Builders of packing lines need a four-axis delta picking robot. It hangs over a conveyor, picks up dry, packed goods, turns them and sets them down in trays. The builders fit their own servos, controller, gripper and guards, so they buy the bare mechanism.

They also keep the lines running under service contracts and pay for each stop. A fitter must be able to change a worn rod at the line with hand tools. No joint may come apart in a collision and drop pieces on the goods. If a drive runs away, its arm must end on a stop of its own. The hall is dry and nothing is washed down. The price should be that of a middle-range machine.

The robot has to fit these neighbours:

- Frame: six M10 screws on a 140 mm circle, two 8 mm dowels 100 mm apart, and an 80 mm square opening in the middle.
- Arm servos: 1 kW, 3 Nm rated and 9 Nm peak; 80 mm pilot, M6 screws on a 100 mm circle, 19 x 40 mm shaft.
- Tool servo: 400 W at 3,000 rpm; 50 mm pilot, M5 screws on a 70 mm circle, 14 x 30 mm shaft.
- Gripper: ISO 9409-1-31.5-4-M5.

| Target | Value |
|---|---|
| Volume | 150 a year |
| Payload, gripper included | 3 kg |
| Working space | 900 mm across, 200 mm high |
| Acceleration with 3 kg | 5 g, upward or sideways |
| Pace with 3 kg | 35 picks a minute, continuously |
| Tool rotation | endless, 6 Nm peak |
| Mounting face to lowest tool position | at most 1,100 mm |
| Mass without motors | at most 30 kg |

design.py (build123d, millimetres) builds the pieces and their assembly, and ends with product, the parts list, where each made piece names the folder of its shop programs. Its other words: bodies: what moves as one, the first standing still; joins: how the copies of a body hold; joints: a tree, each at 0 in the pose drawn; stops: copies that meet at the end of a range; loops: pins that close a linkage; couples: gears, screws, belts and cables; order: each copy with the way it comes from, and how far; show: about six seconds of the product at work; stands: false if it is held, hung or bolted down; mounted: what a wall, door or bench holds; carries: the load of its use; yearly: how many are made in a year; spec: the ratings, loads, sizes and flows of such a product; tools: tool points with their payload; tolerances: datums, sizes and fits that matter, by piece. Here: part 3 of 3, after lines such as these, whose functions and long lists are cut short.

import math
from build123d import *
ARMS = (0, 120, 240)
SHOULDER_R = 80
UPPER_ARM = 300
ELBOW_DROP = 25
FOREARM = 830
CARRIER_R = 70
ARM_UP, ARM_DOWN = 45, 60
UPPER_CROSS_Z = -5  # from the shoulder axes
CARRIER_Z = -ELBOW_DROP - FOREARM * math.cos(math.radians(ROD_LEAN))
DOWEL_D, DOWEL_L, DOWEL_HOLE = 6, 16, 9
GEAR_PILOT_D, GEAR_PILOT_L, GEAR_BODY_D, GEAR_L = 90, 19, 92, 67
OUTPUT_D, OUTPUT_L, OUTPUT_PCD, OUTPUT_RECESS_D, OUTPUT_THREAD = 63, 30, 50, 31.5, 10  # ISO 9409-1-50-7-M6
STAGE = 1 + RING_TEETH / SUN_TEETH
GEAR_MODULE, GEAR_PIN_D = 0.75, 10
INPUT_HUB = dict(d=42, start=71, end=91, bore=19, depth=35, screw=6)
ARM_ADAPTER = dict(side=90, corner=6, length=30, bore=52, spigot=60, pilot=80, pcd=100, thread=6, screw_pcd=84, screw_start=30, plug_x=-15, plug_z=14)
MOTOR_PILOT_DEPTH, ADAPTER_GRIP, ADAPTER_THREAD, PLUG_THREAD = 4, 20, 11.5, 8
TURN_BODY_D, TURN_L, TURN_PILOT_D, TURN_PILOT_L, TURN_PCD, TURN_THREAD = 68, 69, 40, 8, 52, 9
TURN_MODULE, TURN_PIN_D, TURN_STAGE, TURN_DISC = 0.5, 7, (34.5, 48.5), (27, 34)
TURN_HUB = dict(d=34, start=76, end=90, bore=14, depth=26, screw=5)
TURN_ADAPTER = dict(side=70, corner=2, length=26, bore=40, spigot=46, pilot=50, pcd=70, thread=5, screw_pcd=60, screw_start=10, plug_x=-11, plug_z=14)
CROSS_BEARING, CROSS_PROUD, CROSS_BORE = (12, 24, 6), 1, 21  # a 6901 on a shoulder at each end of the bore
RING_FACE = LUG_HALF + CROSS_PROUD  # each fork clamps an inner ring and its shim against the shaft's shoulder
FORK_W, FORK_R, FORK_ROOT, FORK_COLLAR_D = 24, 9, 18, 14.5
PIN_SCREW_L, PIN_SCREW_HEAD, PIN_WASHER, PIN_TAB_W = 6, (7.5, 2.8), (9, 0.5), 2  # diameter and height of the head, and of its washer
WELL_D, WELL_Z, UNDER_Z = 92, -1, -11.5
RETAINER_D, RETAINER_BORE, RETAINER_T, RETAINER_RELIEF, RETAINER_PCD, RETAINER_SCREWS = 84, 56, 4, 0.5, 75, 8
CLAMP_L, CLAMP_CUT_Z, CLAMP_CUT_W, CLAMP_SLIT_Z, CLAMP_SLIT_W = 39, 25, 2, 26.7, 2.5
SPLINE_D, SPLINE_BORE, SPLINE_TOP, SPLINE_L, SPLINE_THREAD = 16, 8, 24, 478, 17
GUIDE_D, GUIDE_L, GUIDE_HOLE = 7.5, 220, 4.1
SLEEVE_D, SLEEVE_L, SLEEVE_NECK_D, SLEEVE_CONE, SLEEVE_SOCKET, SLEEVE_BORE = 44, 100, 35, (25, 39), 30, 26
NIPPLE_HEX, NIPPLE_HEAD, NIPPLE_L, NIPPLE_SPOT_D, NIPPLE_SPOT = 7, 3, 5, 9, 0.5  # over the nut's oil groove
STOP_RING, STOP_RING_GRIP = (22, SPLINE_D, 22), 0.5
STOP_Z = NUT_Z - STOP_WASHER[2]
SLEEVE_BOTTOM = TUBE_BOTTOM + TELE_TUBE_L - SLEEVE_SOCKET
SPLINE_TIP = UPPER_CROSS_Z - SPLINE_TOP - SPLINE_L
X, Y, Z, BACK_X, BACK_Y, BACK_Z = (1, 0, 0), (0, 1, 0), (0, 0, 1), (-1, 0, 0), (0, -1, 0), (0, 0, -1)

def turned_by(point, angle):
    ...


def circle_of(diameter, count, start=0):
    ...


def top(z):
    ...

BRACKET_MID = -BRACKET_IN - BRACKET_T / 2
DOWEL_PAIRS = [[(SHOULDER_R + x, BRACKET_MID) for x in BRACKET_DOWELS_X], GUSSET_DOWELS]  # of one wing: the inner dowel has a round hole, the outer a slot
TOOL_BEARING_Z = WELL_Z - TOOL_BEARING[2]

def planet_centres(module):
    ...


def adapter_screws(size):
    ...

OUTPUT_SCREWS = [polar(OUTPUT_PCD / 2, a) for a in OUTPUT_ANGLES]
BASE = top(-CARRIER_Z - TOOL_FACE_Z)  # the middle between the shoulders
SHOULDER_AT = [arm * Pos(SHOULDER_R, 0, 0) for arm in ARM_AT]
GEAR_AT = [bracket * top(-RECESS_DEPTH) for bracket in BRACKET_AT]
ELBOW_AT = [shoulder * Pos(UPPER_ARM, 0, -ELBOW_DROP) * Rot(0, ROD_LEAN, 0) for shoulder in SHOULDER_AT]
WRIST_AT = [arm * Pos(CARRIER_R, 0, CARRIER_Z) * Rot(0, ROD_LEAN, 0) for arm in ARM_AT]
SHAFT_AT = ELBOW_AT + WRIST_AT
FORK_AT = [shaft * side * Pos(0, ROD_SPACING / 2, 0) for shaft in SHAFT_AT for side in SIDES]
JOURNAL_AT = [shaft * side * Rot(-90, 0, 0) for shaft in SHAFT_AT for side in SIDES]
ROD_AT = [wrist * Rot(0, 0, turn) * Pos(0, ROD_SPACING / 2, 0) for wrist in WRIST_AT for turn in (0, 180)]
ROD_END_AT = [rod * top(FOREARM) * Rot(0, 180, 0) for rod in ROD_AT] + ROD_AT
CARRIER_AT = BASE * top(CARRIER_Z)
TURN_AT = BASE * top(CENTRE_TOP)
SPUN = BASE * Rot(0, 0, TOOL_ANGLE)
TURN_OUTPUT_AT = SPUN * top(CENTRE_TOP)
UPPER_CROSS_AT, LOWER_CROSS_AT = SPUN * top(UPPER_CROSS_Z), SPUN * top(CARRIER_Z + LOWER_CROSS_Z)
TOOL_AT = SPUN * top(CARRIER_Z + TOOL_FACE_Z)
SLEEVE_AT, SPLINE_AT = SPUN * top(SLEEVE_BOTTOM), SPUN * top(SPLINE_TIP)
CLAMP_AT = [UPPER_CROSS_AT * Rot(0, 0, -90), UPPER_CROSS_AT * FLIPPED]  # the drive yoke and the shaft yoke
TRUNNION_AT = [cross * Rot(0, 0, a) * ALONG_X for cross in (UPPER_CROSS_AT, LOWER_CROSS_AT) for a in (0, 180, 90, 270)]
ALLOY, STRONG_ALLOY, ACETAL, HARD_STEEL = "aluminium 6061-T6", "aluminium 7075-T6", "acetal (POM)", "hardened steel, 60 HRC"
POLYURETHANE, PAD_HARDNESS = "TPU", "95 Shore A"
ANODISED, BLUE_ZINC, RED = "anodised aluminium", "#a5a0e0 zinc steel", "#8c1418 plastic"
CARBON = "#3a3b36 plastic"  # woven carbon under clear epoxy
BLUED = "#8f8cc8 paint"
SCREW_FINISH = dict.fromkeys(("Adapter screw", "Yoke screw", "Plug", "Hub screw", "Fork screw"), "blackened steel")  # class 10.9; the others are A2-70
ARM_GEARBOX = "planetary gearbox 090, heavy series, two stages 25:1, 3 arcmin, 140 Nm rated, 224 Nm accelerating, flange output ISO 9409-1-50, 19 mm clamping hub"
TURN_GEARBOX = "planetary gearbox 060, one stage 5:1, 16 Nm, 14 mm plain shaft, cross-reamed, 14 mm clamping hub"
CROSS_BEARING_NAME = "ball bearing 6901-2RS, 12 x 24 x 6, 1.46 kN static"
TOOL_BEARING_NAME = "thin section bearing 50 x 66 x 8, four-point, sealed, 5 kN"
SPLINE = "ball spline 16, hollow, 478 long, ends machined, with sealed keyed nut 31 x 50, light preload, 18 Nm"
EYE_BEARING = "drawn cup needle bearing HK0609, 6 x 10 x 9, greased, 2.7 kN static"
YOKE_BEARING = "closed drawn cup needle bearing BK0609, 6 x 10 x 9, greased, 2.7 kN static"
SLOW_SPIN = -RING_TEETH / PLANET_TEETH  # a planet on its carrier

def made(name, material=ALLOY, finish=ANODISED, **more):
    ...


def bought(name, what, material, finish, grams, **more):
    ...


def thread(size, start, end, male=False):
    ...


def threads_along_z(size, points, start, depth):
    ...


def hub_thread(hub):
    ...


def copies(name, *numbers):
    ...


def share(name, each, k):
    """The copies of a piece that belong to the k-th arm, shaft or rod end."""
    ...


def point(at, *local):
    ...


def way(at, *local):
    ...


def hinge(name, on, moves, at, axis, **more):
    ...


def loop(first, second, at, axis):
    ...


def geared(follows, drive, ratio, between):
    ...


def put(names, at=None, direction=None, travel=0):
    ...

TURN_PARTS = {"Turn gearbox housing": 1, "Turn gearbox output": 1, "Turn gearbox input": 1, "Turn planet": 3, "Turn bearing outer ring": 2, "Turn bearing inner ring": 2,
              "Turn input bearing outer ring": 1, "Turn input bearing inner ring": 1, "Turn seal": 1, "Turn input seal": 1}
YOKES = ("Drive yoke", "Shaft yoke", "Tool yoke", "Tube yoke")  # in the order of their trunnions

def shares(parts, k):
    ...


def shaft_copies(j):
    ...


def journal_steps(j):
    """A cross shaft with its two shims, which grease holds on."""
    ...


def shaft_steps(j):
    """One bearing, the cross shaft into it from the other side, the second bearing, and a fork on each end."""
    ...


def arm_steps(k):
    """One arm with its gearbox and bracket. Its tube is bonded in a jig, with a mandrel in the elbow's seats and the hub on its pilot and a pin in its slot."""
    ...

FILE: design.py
def rod_steps(r):
    """One rod, bonded in a jig whose two parallel pins set its length and clock its eyes. A stepped punch centres each bearing in its eye, and the pins centre the washers."""
    at, ends = ROD_AT[r], (r, r + len(ROD_AT))
    bearings = [step for e in ends for step in (
        put([f"Eye bearing cup-{e + 1}", f"Eye bearing needles-{e + 1}"], ROD_END_AT[e], BACK_X, 15),
        put([f"Thrust washer-{2 * e + 1}"], ROD_END_AT[e], X, 15), put([f"Thrust washer-{2 * e + 2}"], ROD_END_AT[e], BACK_X, 15))]
    return {"group": f"rod {r + 1}", "steps": [put([f"Rod tube-{r + 1}"]), put([f"Rod end-{ends[0] + 1}"], at, Z, 40), put([f"Rod end-{ends[1] + 1}"], at, BACK_Z, 40), *bearings]}


def pin_steps(r):
    steps = [put([f"@rod {r + 1}"], ROD_AT[r], Y, 60)]
    for e in (r, r + len(ROD_AT)):
        steps += [{"put": [f"Rod pin-{e + 1}"], "path": [way(FORK_AT[e], -FORK_W - 1, 0, 0), way(BASE, 0, 0, 80)]}, put([f"Pin screw-{e + 1}"], FORK_AT[e], X, 15)]
    return steps


def yoke_steps(y):
    """A yoke with its two thrust washers; a mandrel through the cup seats centres them while they are bonded."""
    washers = [{"put": [f"Yoke washer-{n + 1}"], "path": [way(TRUNNION_AT[n], 0, 0, -5), way(TRUNNION_AT[n], 0, 30, 0)]} for n in (2 * y, 2 * y + 1)]
    return {"group": YOKES[y].lower(), "steps": [put([f"{YOKES[y]}-1"]), *washers]}


def trunnion_steps(*numbers):
    """Two trunnions are pressed home through the empty seats, against each other; then their cups, with a stepped punch, and the circlips behind them."""
    return [put([f"{name}-{n}" for name in names], TRUNNION_AT[n - 1], Z, 25)
            for names in (["Trunnion"], ["Yoke bearing cup", "Yoke bearing needles"], ["Cup circlip"]) for n in numbers]


def gusset_steps(k):
    return {"group": f"gusset {k + 1}", "steps": [put([f"Gusset-{k + 1}"]), put(share("Head dowel", 4, k)[2:], BASE, Z, 20), put([f"Foot dowel-{k + 1}"], BASE, BACK_Z, 20)]}


# Passive hinges follow the loops and list no range, though the rods swing 52 degrees at most and the crosses bend 62
bodies, joints, loops, couples, joins = {"head": ["Head plate-1"]}, [], [], [], []
for k in range(len(ARMS)):
    n, gear, axis = k + 1, GEAR_AT[k], f"axis {k + 1}"
    bodies[f"arm {n}"] = shares({"Arm gearbox output": 1, "Main bearing inner ring": 2, "Shoulder hub": 1, "Hub screw": len(OUTPUT_SCREWS), "Hub dowel": 1, "Hub cover": 1,
                                 "Cover ring": 1, "Buffer": 2, "Arm tube": 1, "Elbow": 1, "Cross bearing outer ring": 2}, k)
    bodies[f"input {n}"] = shares({"Arm gearbox input": 1, "Input bearing inner ring": 1, "Input clamp screw": 1}, k)
    bodies[f"fast carrier {n}"] = [f"Arm gearbox carrier-{n}"]
    bodies[f"elbow shaft {n}"], bodies[f"carrier shaft {n}"] = shaft_copies(k), shaft_copies(k + len(ARMS))
    joints += [hinge(axis, "head", f"arm {n}", SHOULDER_AT[k], Y, range=[-ARM_UP, ARM_DOWN], after={f"axis {m + 1}": 0 for m in range(len(ARMS)) if m != k}),
               hinge(f"input {n}", "head", f"input {n}", gear, BACK_Z), hinge(f"fast carrier {n}", "head", f"fast carrier {n}", gear, BACK_Z),
               hinge(f"elbow {n}", f"arm {n}", f"elbow shaft {n}", ELBOW_AT[k], Y)]
    couples += [geared(f"input {n}", f"fast carrier {n}", STAGE, [f"Arm gearbox input-{n}", f"Fast planet-{3 * k + 1}"]),
                geared(f"fast carrier {n}", axis, STAGE, [f"Arm gearbox carrier-{n}", f"Slow planet-{3 * k + 1}"])]
    for stage, carrier, drive in (("Slow", f"arm {n}", axis), ("Fast", f"fast carrier {n}", f"fast carrier {n}")):
        for copy, centre in zip(share(f"{stage} planet", 3, k), planet_centres(GEAR_MODULE)):
            name = copy.lower().replace("-", " ")
            bodies[name] = [copy]
            joints.append(hinge(name, carrier, name, gear * Pos(*centre), BACK_Z))
            couples.append(geared(name, drive, SLOW_SPIN, [copy, f"Arm gearbox housing-{n}"]))
    for r in (2 * k, 2 * k + 1):
        ends = (r, r + len(ROD_AT))
        bodies[f"rod {r + 1}"] = [f"Rod tube-{r + 1}", *(copy for e in ends for copy in shares({"Rod end": 1, "Thrust washer": 2, "Eye bearing cup": 1}, e))]
        joints.append(hinge(f"rod {r + 1}", f"elbow shaft {n}", f"rod {r + 1}", FORK_AT[r], X))
        for e in ends:
            eye = f"Rod end-{e + 1}"
            joins += [[eye, f"Rod tube-{r + 1}", "glue"], [f"Eye bearing cup-{e + 1}", eye, "press"], *([washer, eye, "glue"] for washer in share("Thrust washer", 2, e))]
    joints.append(hinge(f"rod foot {n}", f"rod {2 * n - 1}", f"carrier shaft {n}", ROD_AT[2 * k], X))
    loops.append(loop(f"rod {2 * n}", f"carrier shaft {n}", ROD_AT[2 * k + 1], X))
    joins += [[f"Arm tube-{n}", f"Shoulder hub-{n}", "glue"], [f"Elbow-{n}", f"Arm tube-{n}", "glue"], *([f"Cover ring-{n}", f"{piece}-{n}", "press"] for piece in ("Hub cover", "Shoulder hub")),
              [f"Datum peg-{n}", f"Bracket-{n}", "press"], [f"Datum button-{n}", f"Bracket-{n}", "press"],
              *([pad, f"Shoulder hub-{n}", "glue"] for pad in share("Buffer", 2, k)), [f"Stop pad-{n}", f"Bracket-{n}", "glue"],
              *([pin, f"{piece}-{n}", "press"] for pin, piece in zip(shares({"Head dowel": 4, "Foot dowel": 1}, k), 2 * ["Bracket"] + 3 * ["Gusset"])),
              *([ring, f"Elbow-{n}", "press"] for ring in share("Cross bearing outer ring", 2, k)),
              *([ring, "Carrier-1", "press"] for ring in share("Cross bearing outer ring", 2, k + len(ARMS)) + share("Lug seal", 2, k))]

YOKE_CUPS = {"Yoke bearing cup": 2, "Cup circlip": 2, "Yoke washer": 2}

bodies |= {
    "carrier": ["Carrier-1", "Tool bearing outer ring-1", "Retainer-1", *shares({"Retainer screw": RETAINER_SCREWS, "Lug seal": 6}, 0), *share("Cross bearing outer ring", 6, 1)],
    "input 4": ["Turn gearbox input-1", "Turn input bearing inner ring-1", "Turn clamp screw-1"],
    "drive yoke": ["Turn gearbox output-1", *share("Turn bearing inner ring", 2, 0), "Drive yoke-1", "Yoke screw-1", "Yoke pin-1", *shares(YOKE_CUPS, 0)],
    "upper cross": shares({"Cross": 1, "Cross pin": 1, "Trunnion": 4, "Yoke bearing needles": 4}, 0),
    "inner shaft": ["Shaft yoke-1", "Yoke screw-2", "Yoke pin-2", *shares(YOKE_CUPS, 1), "Spline shaft-1", "Guide rod-1", "Stop collar-1", "Stop ring-1"],
    "outer tube": ["Sleeve-1", "Spline nut-1", "Spline key-1", "Stop washer-1", "Circlip-1", "Nut screw-1", "Grease nipple-1", "Telescope tube-1", "Tube yoke-1",
                   *shares(YOKE_CUPS, 3)],
    "lower cross": shares({"Cross": 1, "Cross pin": 1, "Trunnion": 4, "Yoke bearing needles": 4}, 1),
    "tool": ["Tool yoke-1", *shares(YOKE_CUPS, 2), "Tool bearing inner ring-1", "Tool flange-1", *share("Flange screw", 3, 0), "Flange dowel-1"],
}
# Three arms on their buffers leave 19 mm of SLIDE_IN, which is 7 degrees of squash; the working space's lower rim leaves 6 mm of SLIDE_OUT
SLIDE_IN, SLIDE_OUT = UPPER_CROSS_Z - CLAMP_L - SLEEVE_BOTTOM - SLEEVE_L, SLEEVE_BOTTOM + STOP_Z - SPLINE_TIP - STOP_RING[2]
joints += [
    hinge("carrier", "carrier shaft 1", "carrier", WRIST_AT[0], Y),
    hinge("axis 4", "head", "drive yoke", TURN_AT, Z), hinge("input 4", "head", "input 4", TURN_AT, Z),
    hinge("upper cross", "drive yoke", "upper cross", UPPER_CROSS_AT, X), hinge("inner shaft", "upper cross", "inner shaft", UPPER_CROSS_AT, Y),
    {"name": "telescope", "type": "slide", "on": "inner shaft", "moves": "outer tube", "at": point(SLEEVE_AT), "axis": list(BACK_Z), "range": [-SLIDE_IN, SLIDE_OUT]},
    hinge("lower cross", "outer tube", "lower cross", LOWER_CROSS_AT, Y), hinge("tool", "lower cross", "tool", LOWER_CROSS_AT, X),
]
loops += [loop(f"carrier shaft {k + 1}", "carrier", WRIST_AT[k] * Pos(0, side * (RING_FACE - CROSS_BEARING[2] / 2), 0), Y) for k in (1, 2) for side in (1, -1)]
loops += [loop("tool", "carrier", CARRIER_AT * top(z), Z) for z in (TOOL_BEARING_Z, WELL_Z)]
couples.append(geared("input 4", "axis 4", STAGE, ["Turn gearbox input-1", "Turn planet-1"]))
for copy, centre in zip(share("Turn planet", 3, 0), planet_centres(TURN_MODULE)):
    name = copy.lower().replace("-", " ")
    bodies[name] = [copy]
    joints.append(hinge(name, "drive yoke", name, TURN_OUTPUT_AT * Pos(*centre), Z))
    couples.append(geared(name, "axis 4", SLOW_SPIN, [copy, "Turn gearbox housing-1"]))
joins += [["Rating plate-1", "Bracket-1", "glue"], ["Flange dowel-1", "Tool yoke-1", "press"], ["Yoke pin-1", "Drive yoke-1", "press"], ["Yoke pin-2", "Shaft yoke-1", "press"],
          ["Drive yoke-1", "Turn gearbox output-1", "clamp"], ["Shaft yoke-1", "Spline shaft-1", "clamp"], ["Stop ring-1", "Spline shaft-1", "press"],
          ["Sleeve-1", "Telescope tube-1", "glue"], ["Telescope tube-1", "Tube yoke-1", "glue"],
          *([pin, f"Cross-{c + 1}", "press"] for c in (0, 1) for pin in shares({"Cross pin": 1, "Trunnion": 4}, c)),
          *([cup, f"{yoke}-1", "press"] for y, yoke in enumerate(YOKES) for cup in share("Yoke bearing cup", 2, y)),
          *([washer, f"{yoke}-1", "glue"] for y, yoke in enumerate(YOKES) for washer in share("Yoke washer", 2, y))]

order = [
    *(journal_steps(j) for j in range(len(SHAFT_AT))),
    *(step for k in range(len(ARMS)) for step in arm_steps(k)),
    *(rod_steps(r) for r in range(len(ROD_AT))),
    *({"group": f"cross {n}", "steps": [put([f"Cross-{n}"]), put([f"Cross pin-{n}"], BASE, Z, 20)]} for n in (1, 2)),
    *(yoke_steps(y) for y in range(len(YOKES))),
    {"group": "upper joint", "steps": [
        put(["@shaft yoke"]), put(["@cross 1"], BASE, Z, 30), *trunnion_steps(3, 4), put(["@drive yoke"], BASE, Z, 40), *trunnion_steps(1, 2)]},
    {"group": "lower joint", "steps": [
        put(["@tool yoke"]), put(["Flange dowel-1"], BASE, BACK_Z, 15), put(["@cross 2"], BASE, Z, 30), *trunnion_steps(5, 6), put(["@tube yoke"], BASE, Z, 40), *trunnion_steps(7, 8)]},
    {"group": "spline", "steps": [
        put(["Spline shaft-1", "Spline nut-1", "Spline key-1"]), put(["Stop washer-1"], BASE, BACK_Z, 220), put(["Stop ring-1"], BASE, BACK_Z, 30), put(["Stop collar-1"], BASE, BACK_Z, 25)]},
    {"group": "carrier", "steps": [
        put(["Carrier-1"]), *(put([f"Lug seal-{n + 1}"], at, Z, 30) for n, at in enumerate(JOURNAL_AT[2 * len(ARMS):])),
        *(step for j in range(len(ARMS), len(SHAFT_AT)) for step in shaft_steps(j)),
        put(["Tool bearing outer ring-1", "Tool bearing inner ring-1"], BASE, Z, 30), put(["Retainer-1"], BASE, Z, 20), put(share("Retainer screw", RETAINER_SCREWS, 0), BASE, Z, 25)]},
    # The tube is bonded in a jig that sets the sleeve's keyway square to the tube yoke's trunnions, so that both inner yokes lie in one plane
    {"group": "telescope", "steps": [
        put(["@lower joint"]), put(["Telescope tube-1"], BASE, Z, 40), put(["Sleeve-1"], BASE, Z, 40), put(["@spline"], BASE, Z, 270), put(["Circlip-1"], BASE, Z, 250),
        put(["Nut screw-1"], SPUN, X, 20), put(["Grease nipple-1"], SPUN, BACK_X, 20), put(["Guide rod-1"], BASE, Z, GUIDE_L + 10),
        put(["@upper joint"], BASE, Z, 30), put(["Yoke pin-2"], CLAMP_AT[1], X, 50), put(["Yoke screw-2"], CLAMP_AT[1], X, 30),
        put(["@carrier"], BASE, BACK_Z, 30), put(["Tool flange-1"], BASE, BACK_Z, 20), put(share("Flange screw", 3, 0), BASE, BACK_Z, 30)]},
    *(gusset_steps(k) for k in range(len(ARMS))),
    put(["Head plate-1"]), *(put([f"@gusset {k + 1}"], BASE, BACK_Z, 20) for k in range(len(ARMS))), put(copies("Head screw", 3, 6, 9), BASE, Z, 40),
    put(["Centre plate-1"], BASE, BACK_Z, 20), put(share("Foot screw", 3, 0), BASE, BACK_Z, 30),
    put(shares(TURN_PARTS, 0), BASE, Z, 100), put(["Turn clamp screw-1"], BASE, BACK_Y, 30), put(share("Turn gearbox screw", 4, 0), BASE, BACK_Z, 40),
    put(["Turn adapter-1"], BASE, Z, 30), put(share("Adapter screw", 4, 3), BASE, Z, 40), put(["Plug-4"], BASE, BACK_Y, 20),
    put(["@telescope"], BASE, BACK_Z, 30), put(["Yoke pin-1"], CLAMP_AT[0], X, 50), put(["Yoke screw-1"], CLAMP_AT[0], X, 30),
    *(step for k, at in enumerate(SHOULDER_AT) for step in (
        {"put": [f"@shoulder {k + 1}"], "path": [way(at, 0, 0, -DOWEL_HOLE), way(at, 200, 0, 0)]},
        put(share("Head screw", 3, k)[:2], BASE, Z, 40), put([f"Tie screw-{k + 1}"], at, BACK_Y, 120))),
    *(step for r in range(len(ROD_AT)) for step in pin_steps(r)),
    put(["Rating plate-1"], BASE, BACK_Y, 30),
]


def reach(x, y, z, turn=0):
    """The four axes' values that put the carrier's middle at x, y, and z from where it is drawn."""
    move, lever = {"axis 4": turn}, math.hypot(UPPER_ARM, ELBOW_DROP)
    for k, angle in enumerate(ARMS):
        along, across = turned_by((x, y), -angle)
        out, down = along + CARRIER_R - SHOULDER_R, -CARRIER_Z - z
        span = math.hypot(out, down)
        fold = math.acos((lever ** 2 + span ** 2 + across ** 2 - FOREARM ** 2) / (2 * lever * span))
        move[f"axis {k + 1}"] = round(math.degrees(math.atan2(down, out) - fold - math.atan2(ELBOW_DROP, UPPER_ARM)), 1)
    return move


PICK, PLACE, OVER, DOWN_AT = (-400, -200), (420, 100), 100, -45  # the working space reaches 200 up from DOWN_AT
# The robot is sold without motors, so it has no drives, supply, cable or board of its own, and it works inside the buyer's guards.
# With 3 kg, at the worst place in the working space, an arm takes 20 Nm at rest, 117 lifting at 5 g and 193 at 5 g sideways; its gearbox bears 140 rated, 224 accelerating.
# With its own rotor a braked 1 kW servo needs 203 of its 225 Nm peak, and 74 of its rated 75 at 40 such picks a minute. A 400 W servo gives axis 4 its 6 Nm.
# At 5 g sideways a rod carries 650 N: static safety is 4.2 in its eyes and 1.7 in the cross bearings, whose 310 N of thrust is 0.21 of their rating.
# The controller keeps the tool in the working space, and each arm has its own stop both ways. Buffer and stop pad hold the servo's 225 Nm at 3 degrees of squash,
# and stop the 10 J of an arm at full speed, with the servo still pushing, in about 6.
# If the telescope runs out first, its release lets go: the fourth gearbox sees 1.6 kN at most, and a needle cup 1.8 of its 2.2 kN as the stop ring yields 8 mm.
# With another arm more than 20 degrees up, the spline can meet a bracket before an arm reaches its stop pad: there the controller's limits are coupled.
product = {
    "name": "Four-axis delta picking robot, 900 mm, 3 kg",
    "yearly": 150,
    "pieces": {
        **made("Head plate"), **made("Bracket"), **made("Gusset"), **made("Centre plate"), **made("Rating plate", "aluminium 5052-H32", "black paint"),
        **made("Datum peg", "free-cutting steel 11SMnPb30", "blackened steel"), **made("Datum button", "stainless steel 303", "stainless steel"),
        **made("Motor adapter"), **made("Turn adapter"), **made("Shoulder hub", STRONG_ALLOY), **made("Hub cover", ACETAL, "#e4e4e4 plastic"),
        **made("Buffer", POLYURETHANE, RED, hardness=PAD_HARDNESS), **made("Stop pad", POLYURETHANE, RED, hardness=PAD_HARDNESS),
        **made("Elbow"), **made("Cross shaft", STRONG_ALLOY), **made("Fork", STRONG_ALLOY), **made("Rod end", STRONG_ALLOY),
        **made("Rod pin", "case-hardening steel 16MnCr5", BLUE_ZINC), **made("Carrier"), **made("Retainer"), **made("Tool flange"),
        **made("Drive yoke", STRONG_ALLOY), **made("Shaft yoke", STRONG_ALLOY), **made("Tube yoke", STRONG_ALLOY), **made("Tool yoke", STRONG_ALLOY), **made("Cross", STRONG_ALLOY),
        **made("Sleeve"), **made("Guide rod", STRONG_ALLOY), **made("Stop collar", "alloy steel 42CrMo4", "blackened steel"),
        **bought("Arm tube", "carbon fibre tube 60 x 56, cut to 198", "carbon fibre and epoxy", CARBON, 112),
        **bought("Rod tube", "carbon fibre tube 16 x 14, at least 60 GPa along it, cut to 748", "carbon fibre and epoxy", CARBON, 55),
        **bought("Telescope tube", "carbon fibre tube 28 x 25, cut to 375", "carbon fibre and epoxy", CARBON, 73),
        **bought("Arm gearbox housing", ARM_GEARBOX, "steel", "blackened steel", 1900, threads=threads_along_z(4, adapter_screws(ARM_ADAPTER), GEAR_L, -ADAPTER_THREAD)),
        **bought("Arm gearbox output", ARM_GEARBOX, "steel", "ground steel", 920, threads=threads_along_z(6, OUTPUT_SCREWS, -OUTPUT_L, OUTPUT_THREAD)),
        **bought("Arm gearbox carrier", ARM_GEARBOX, "steel", "ground steel", 180),
        **bought("Arm gearbox input", ARM_GEARBOX, "steel", "ground steel", 240, threads=hub_thread(INPUT_HUB)),
        **bought("Slow planet", ARM_GEARBOX, "steel", "ground steel", 70), **bought("Fast planet", ARM_GEARBOX, "steel", "ground steel", 40),
        **bought("Main bearing outer ring", ARM_GEARBOX, "bearing steel", "ground steel", 50), **bought("Main bearing inner ring", ARM_GEARBOX, "bearing steel", "ground steel", 55),
        **bought("Input bearing outer ring", ARM_GEARBOX, "bearing steel", "ground steel", 24), **bought("Input bearing inner ring", ARM_GEARBOX, "bearing steel", "ground steel", 24),
        **bought("Main seal", ARM_GEARBOX, "rubber NBR", "black rubber", 12), **bought("Input seal", ARM_GEARBOX, "rubber NBR", "black rubber", 6),
        **bought("Turn gearbox housing", TURN_GEARBOX, "steel", "#8a8a8e paint", 950,
                 threads=threads_along_z(5, circle_of(TURN_PCD, 4, 45), 0, TURN_THREAD) + threads_along_z(4, adapter_screws(TURN_ADAPTER), TURN_L, -ADAPTER_THREAD)),
        **bought("Turn gearbox output", TURN_GEARBOX, "steel", "ground steel", 175),
        **bought("Turn gearbox input", TURN_GEARBOX, "steel", "ground steel", 130, threads=hub_thread(TURN_HUB)),
        **bought("Turn planet", TURN_GEARBOX, "steel", "ground steel", 23),
        **bought("Turn bearing outer ring", TURN_GEARBOX, "bearing steel", "ground steel", 21), **bought("Turn bearing inner ring", TURN_GEARBOX, "bearing steel", "ground steel", 18),
        **bought("Turn input bearing outer ring", TURN_GEARBOX, "bearing steel", "ground steel", 19),
        **bought("Turn input bearing inner ring", TURN_GEARBOX, "bearing steel", "ground steel", 18),
        **bought("Turn seal", TURN_GEARBOX, "rubber NBR", "black rubber", 4), **bought("Turn input seal", TURN_GEARBOX, "rubber NBR", "black rubber", 5),
        **bought("Cross bearing outer ring", CROSS_BEARING_NAME, "bearing steel", BLUED, 5.5), **bought("Cross bearing inner ring", CROSS_BEARING_NAME, "bearing steel", "ground steel", 5),
        **bought("Tool bearing outer ring", TOOL_BEARING_NAME, "bearing steel", "ground steel", 29), **bought("Tool bearing inner ring", TOOL_BEARING_NAME, "bearing steel", "ground steel", 33),
        **bought("Shim", "shim ring 13 x 15, steel, 0.1 to 0.3 in steps of 0.02", "spring steel", "bright steel", 0.1),
        **bought("Lug seal", "sealing ring G 15 x 21 x 3, NBR", "rubber NBR", "#c9c9c6 plastic", 0.9),
        **bought("Thrust washer", "plain thrust washer 6 x 15 x 1, plastic", "filled pa6 with solid lubricant", "#d8d2a0 plastic", 0.2),
        **bought("Eye bearing cup", EYE_BEARING, HARD_STEEL, "bright steel", 1.3), **bought("Eye bearing needles", EYE_BEARING, "bearing steel", "ground steel", 1.2),
        **bought("Yoke bearing cup", YOKE_BEARING, HARD_STEEL, "bright steel", 1.4), **bought("Yoke bearing needles", YOKE_BEARING, "bearing steel", "ground steel", 1.2),
        **bought("Yoke washer", "plain thrust washer 10 x 16 x 1, plastic", "filled pa6 with solid lubricant", "#d8d2a0 plastic", 0.15),
        **bought("Trunnion", "hardened dowel pin 6 m6 x 15, steel", HARD_STEEL, "ground steel", 3.33),
        **bought("Cross pin", "hardened dowel pin 6 m6 x 12, steel, ISO 8734", HARD_STEEL, "ground steel", 2.66),
        **bought("Spline shaft", SPLINE, HARD_STEEL, "ground steel", 550, threads=[thread(10, (0, 0, 0), (0, 0, SPLINE_THREAD))]),
        **bought("Spline nut", SPLINE, HARD_STEEL, "blackened steel", 145), **bought("Spline key", SPLINE, "steel C45", "bright steel", 1.6),
        **bought("Circlip", "bore circlip DIN 472 31 x 1.2, groove 32.7 x 1.3", "spring steel", "blackened spring steel", 2.3, flexible=True),
        **bought("Cup circlip", "bore circlip DIN 472 10 x 1, groove 10.4 x 1.1", "spring steel", "bright steel", 0.3, flexible=True),
        **bought("Stop ring", "polyurethane spring tube 22 x 15.5, 95 Shore A, cut to 22", "polyurethane rubber", RED, 5),
        **bought("Grease nipple", "funnel grease nipple M5, straight", "stainless steel 303", "stainless steel", 1.5, threads=[thread(5, (0, 0, 0), (0, 0, -NIPPLE_L), male=True)]),
        **bought("Pin screw", "low head socket screw M4 x 6 with captive tab washer", "steel 8.8", BLUE_ZINC, 1.6, threads=[thread(4, (0, 0, 0), (0, 0, PIN_WASHER[1] - PIN_SCREW_L), male=True)]),
        **bought("Cover ring", "O-ring 60 x 2, NBR 70", "rubber NBR", "black rubber", 0.75),
        **{name: {"bought": size, "finish": SCREW_FINISH.get(name, "stainless steel")} for size, names in {
            "ISO4762 M8x25": ["Head screw"], "ISO4762 M6x30": ["Tie screw"], "ISO4762 M6x25": ["Hub screw"], "ISO4762 M6x20": ["Input clamp screw"],
            "ISO4762 M5x25": ["Foot screw"], "ISO4762 M5x20": ["Gearbox screw"], "ISO4762 M5x16": ["Turn gearbox screw", "Yoke screw", "Turn clamp screw"],
            "ISO4762 M4x30": ["Adapter screw"], "ISO4762 M4x20": ["Flange screw"], "ISO10642 M8x10": ["Plug"], "ISO10642 M5x16": ["Fork screw"], "ISO10642 M3x10": ["Retainer screw"],
            "ISO4026 M5x6": ["Nut screw"], "ISO7089 M16": ["Stop washer"], "ISO2338 6x16": ["Head dowel", "Hub dowel"], "ISO2338 5x10": ["Flange dowel"],
            "ISO2338 4x12": ["Foot dowel"], "ISO2338 4x40": ["Yoke pin"]}.items() for name in names},
    },
    "bodies": bodies,
    "joins": joins,
    "joints": joints,
    "loops": loops,
    "couples": couples,
    "stops": [{"joint": f"axis {k + 1}", "at": -ARM_UP, "between": [f"Buffer-{2 * k + 1}", f"Gusset-{k + 1}"]} for k in range(len(ARMS))]
    + [{"joint": f"axis {k + 1}", "at": ARM_DOWN, "between": [f"Shoulder hub-{k + 1}", f"Stop pad-{k + 1}"]} for k in range(len(ARMS))]
    + [{"joint": "telescope", "at": -SLIDE_IN, "between": ["Sleeve-1", "Shaft yoke-1"]}, {"joint": "telescope", "at": SLIDE_OUT, "between": ["Stop washer-1", "Stop ring-1"]}],
    "order": order,
    "show": [{"move": reach(*PICK, OVER), "seconds": 0.9}, {"move": reach(*PICK, DOWN_AT), "seconds": 0.5}, {"move": reach(*PICK, OVER), "seconds": 0.5},
             {"move": reach(0, 0, OVER + 40, 90), "seconds": 0.6}, {"move": reach(*PLACE, OVER, 180), "seconds": 0.6}, {"move": reach(*PLACE, DOWN_AT, 180), "seconds": 0.5},
             {"move": reach(*PLACE, OVER, 180), "seconds": 0.5}, {"move": reach(0, 400, DOWN_AT, 360), "seconds": 1.0}, {"move": reach(0, 0, 0), "seconds": 1.0}],
    # The head plate is measured from its underside and the reamed holes of two brackets
    "tolerances": {"Head plate": {"datums": [[SHOULDER_R, BRACKET_MID, 0], *([*turned_by(DOWEL_PAIRS[0][0], a), DOWEL_HOLE / 2] for a in ARMS[:2])]}},
    "tools": [{"on": "Tool flange-1", "at": point(TOOL_AT), "payload_kg": 3}],
    "carries": [{"on": ["Tool flange-1"], "newtons": 30}],
    "stands": False,
    "mounted": ["Head plate-1"],
    "spec": {"grams": 24000,
             "loads": [{"on": "Tool flange-1", "newtons": 180, "way": list(BACK_Z)}, {"joint": "axis 4", "newton_metres": 6}],  # 3 kg lifted at 5 g
             "mates": [["Head plate-1", "PCD 140"], ["Motor adapter-1", "PCD 100"], ["Turn adapter-1", "PCD 70"], ["Tool flange-1", "PCD 31.5"]]},
}
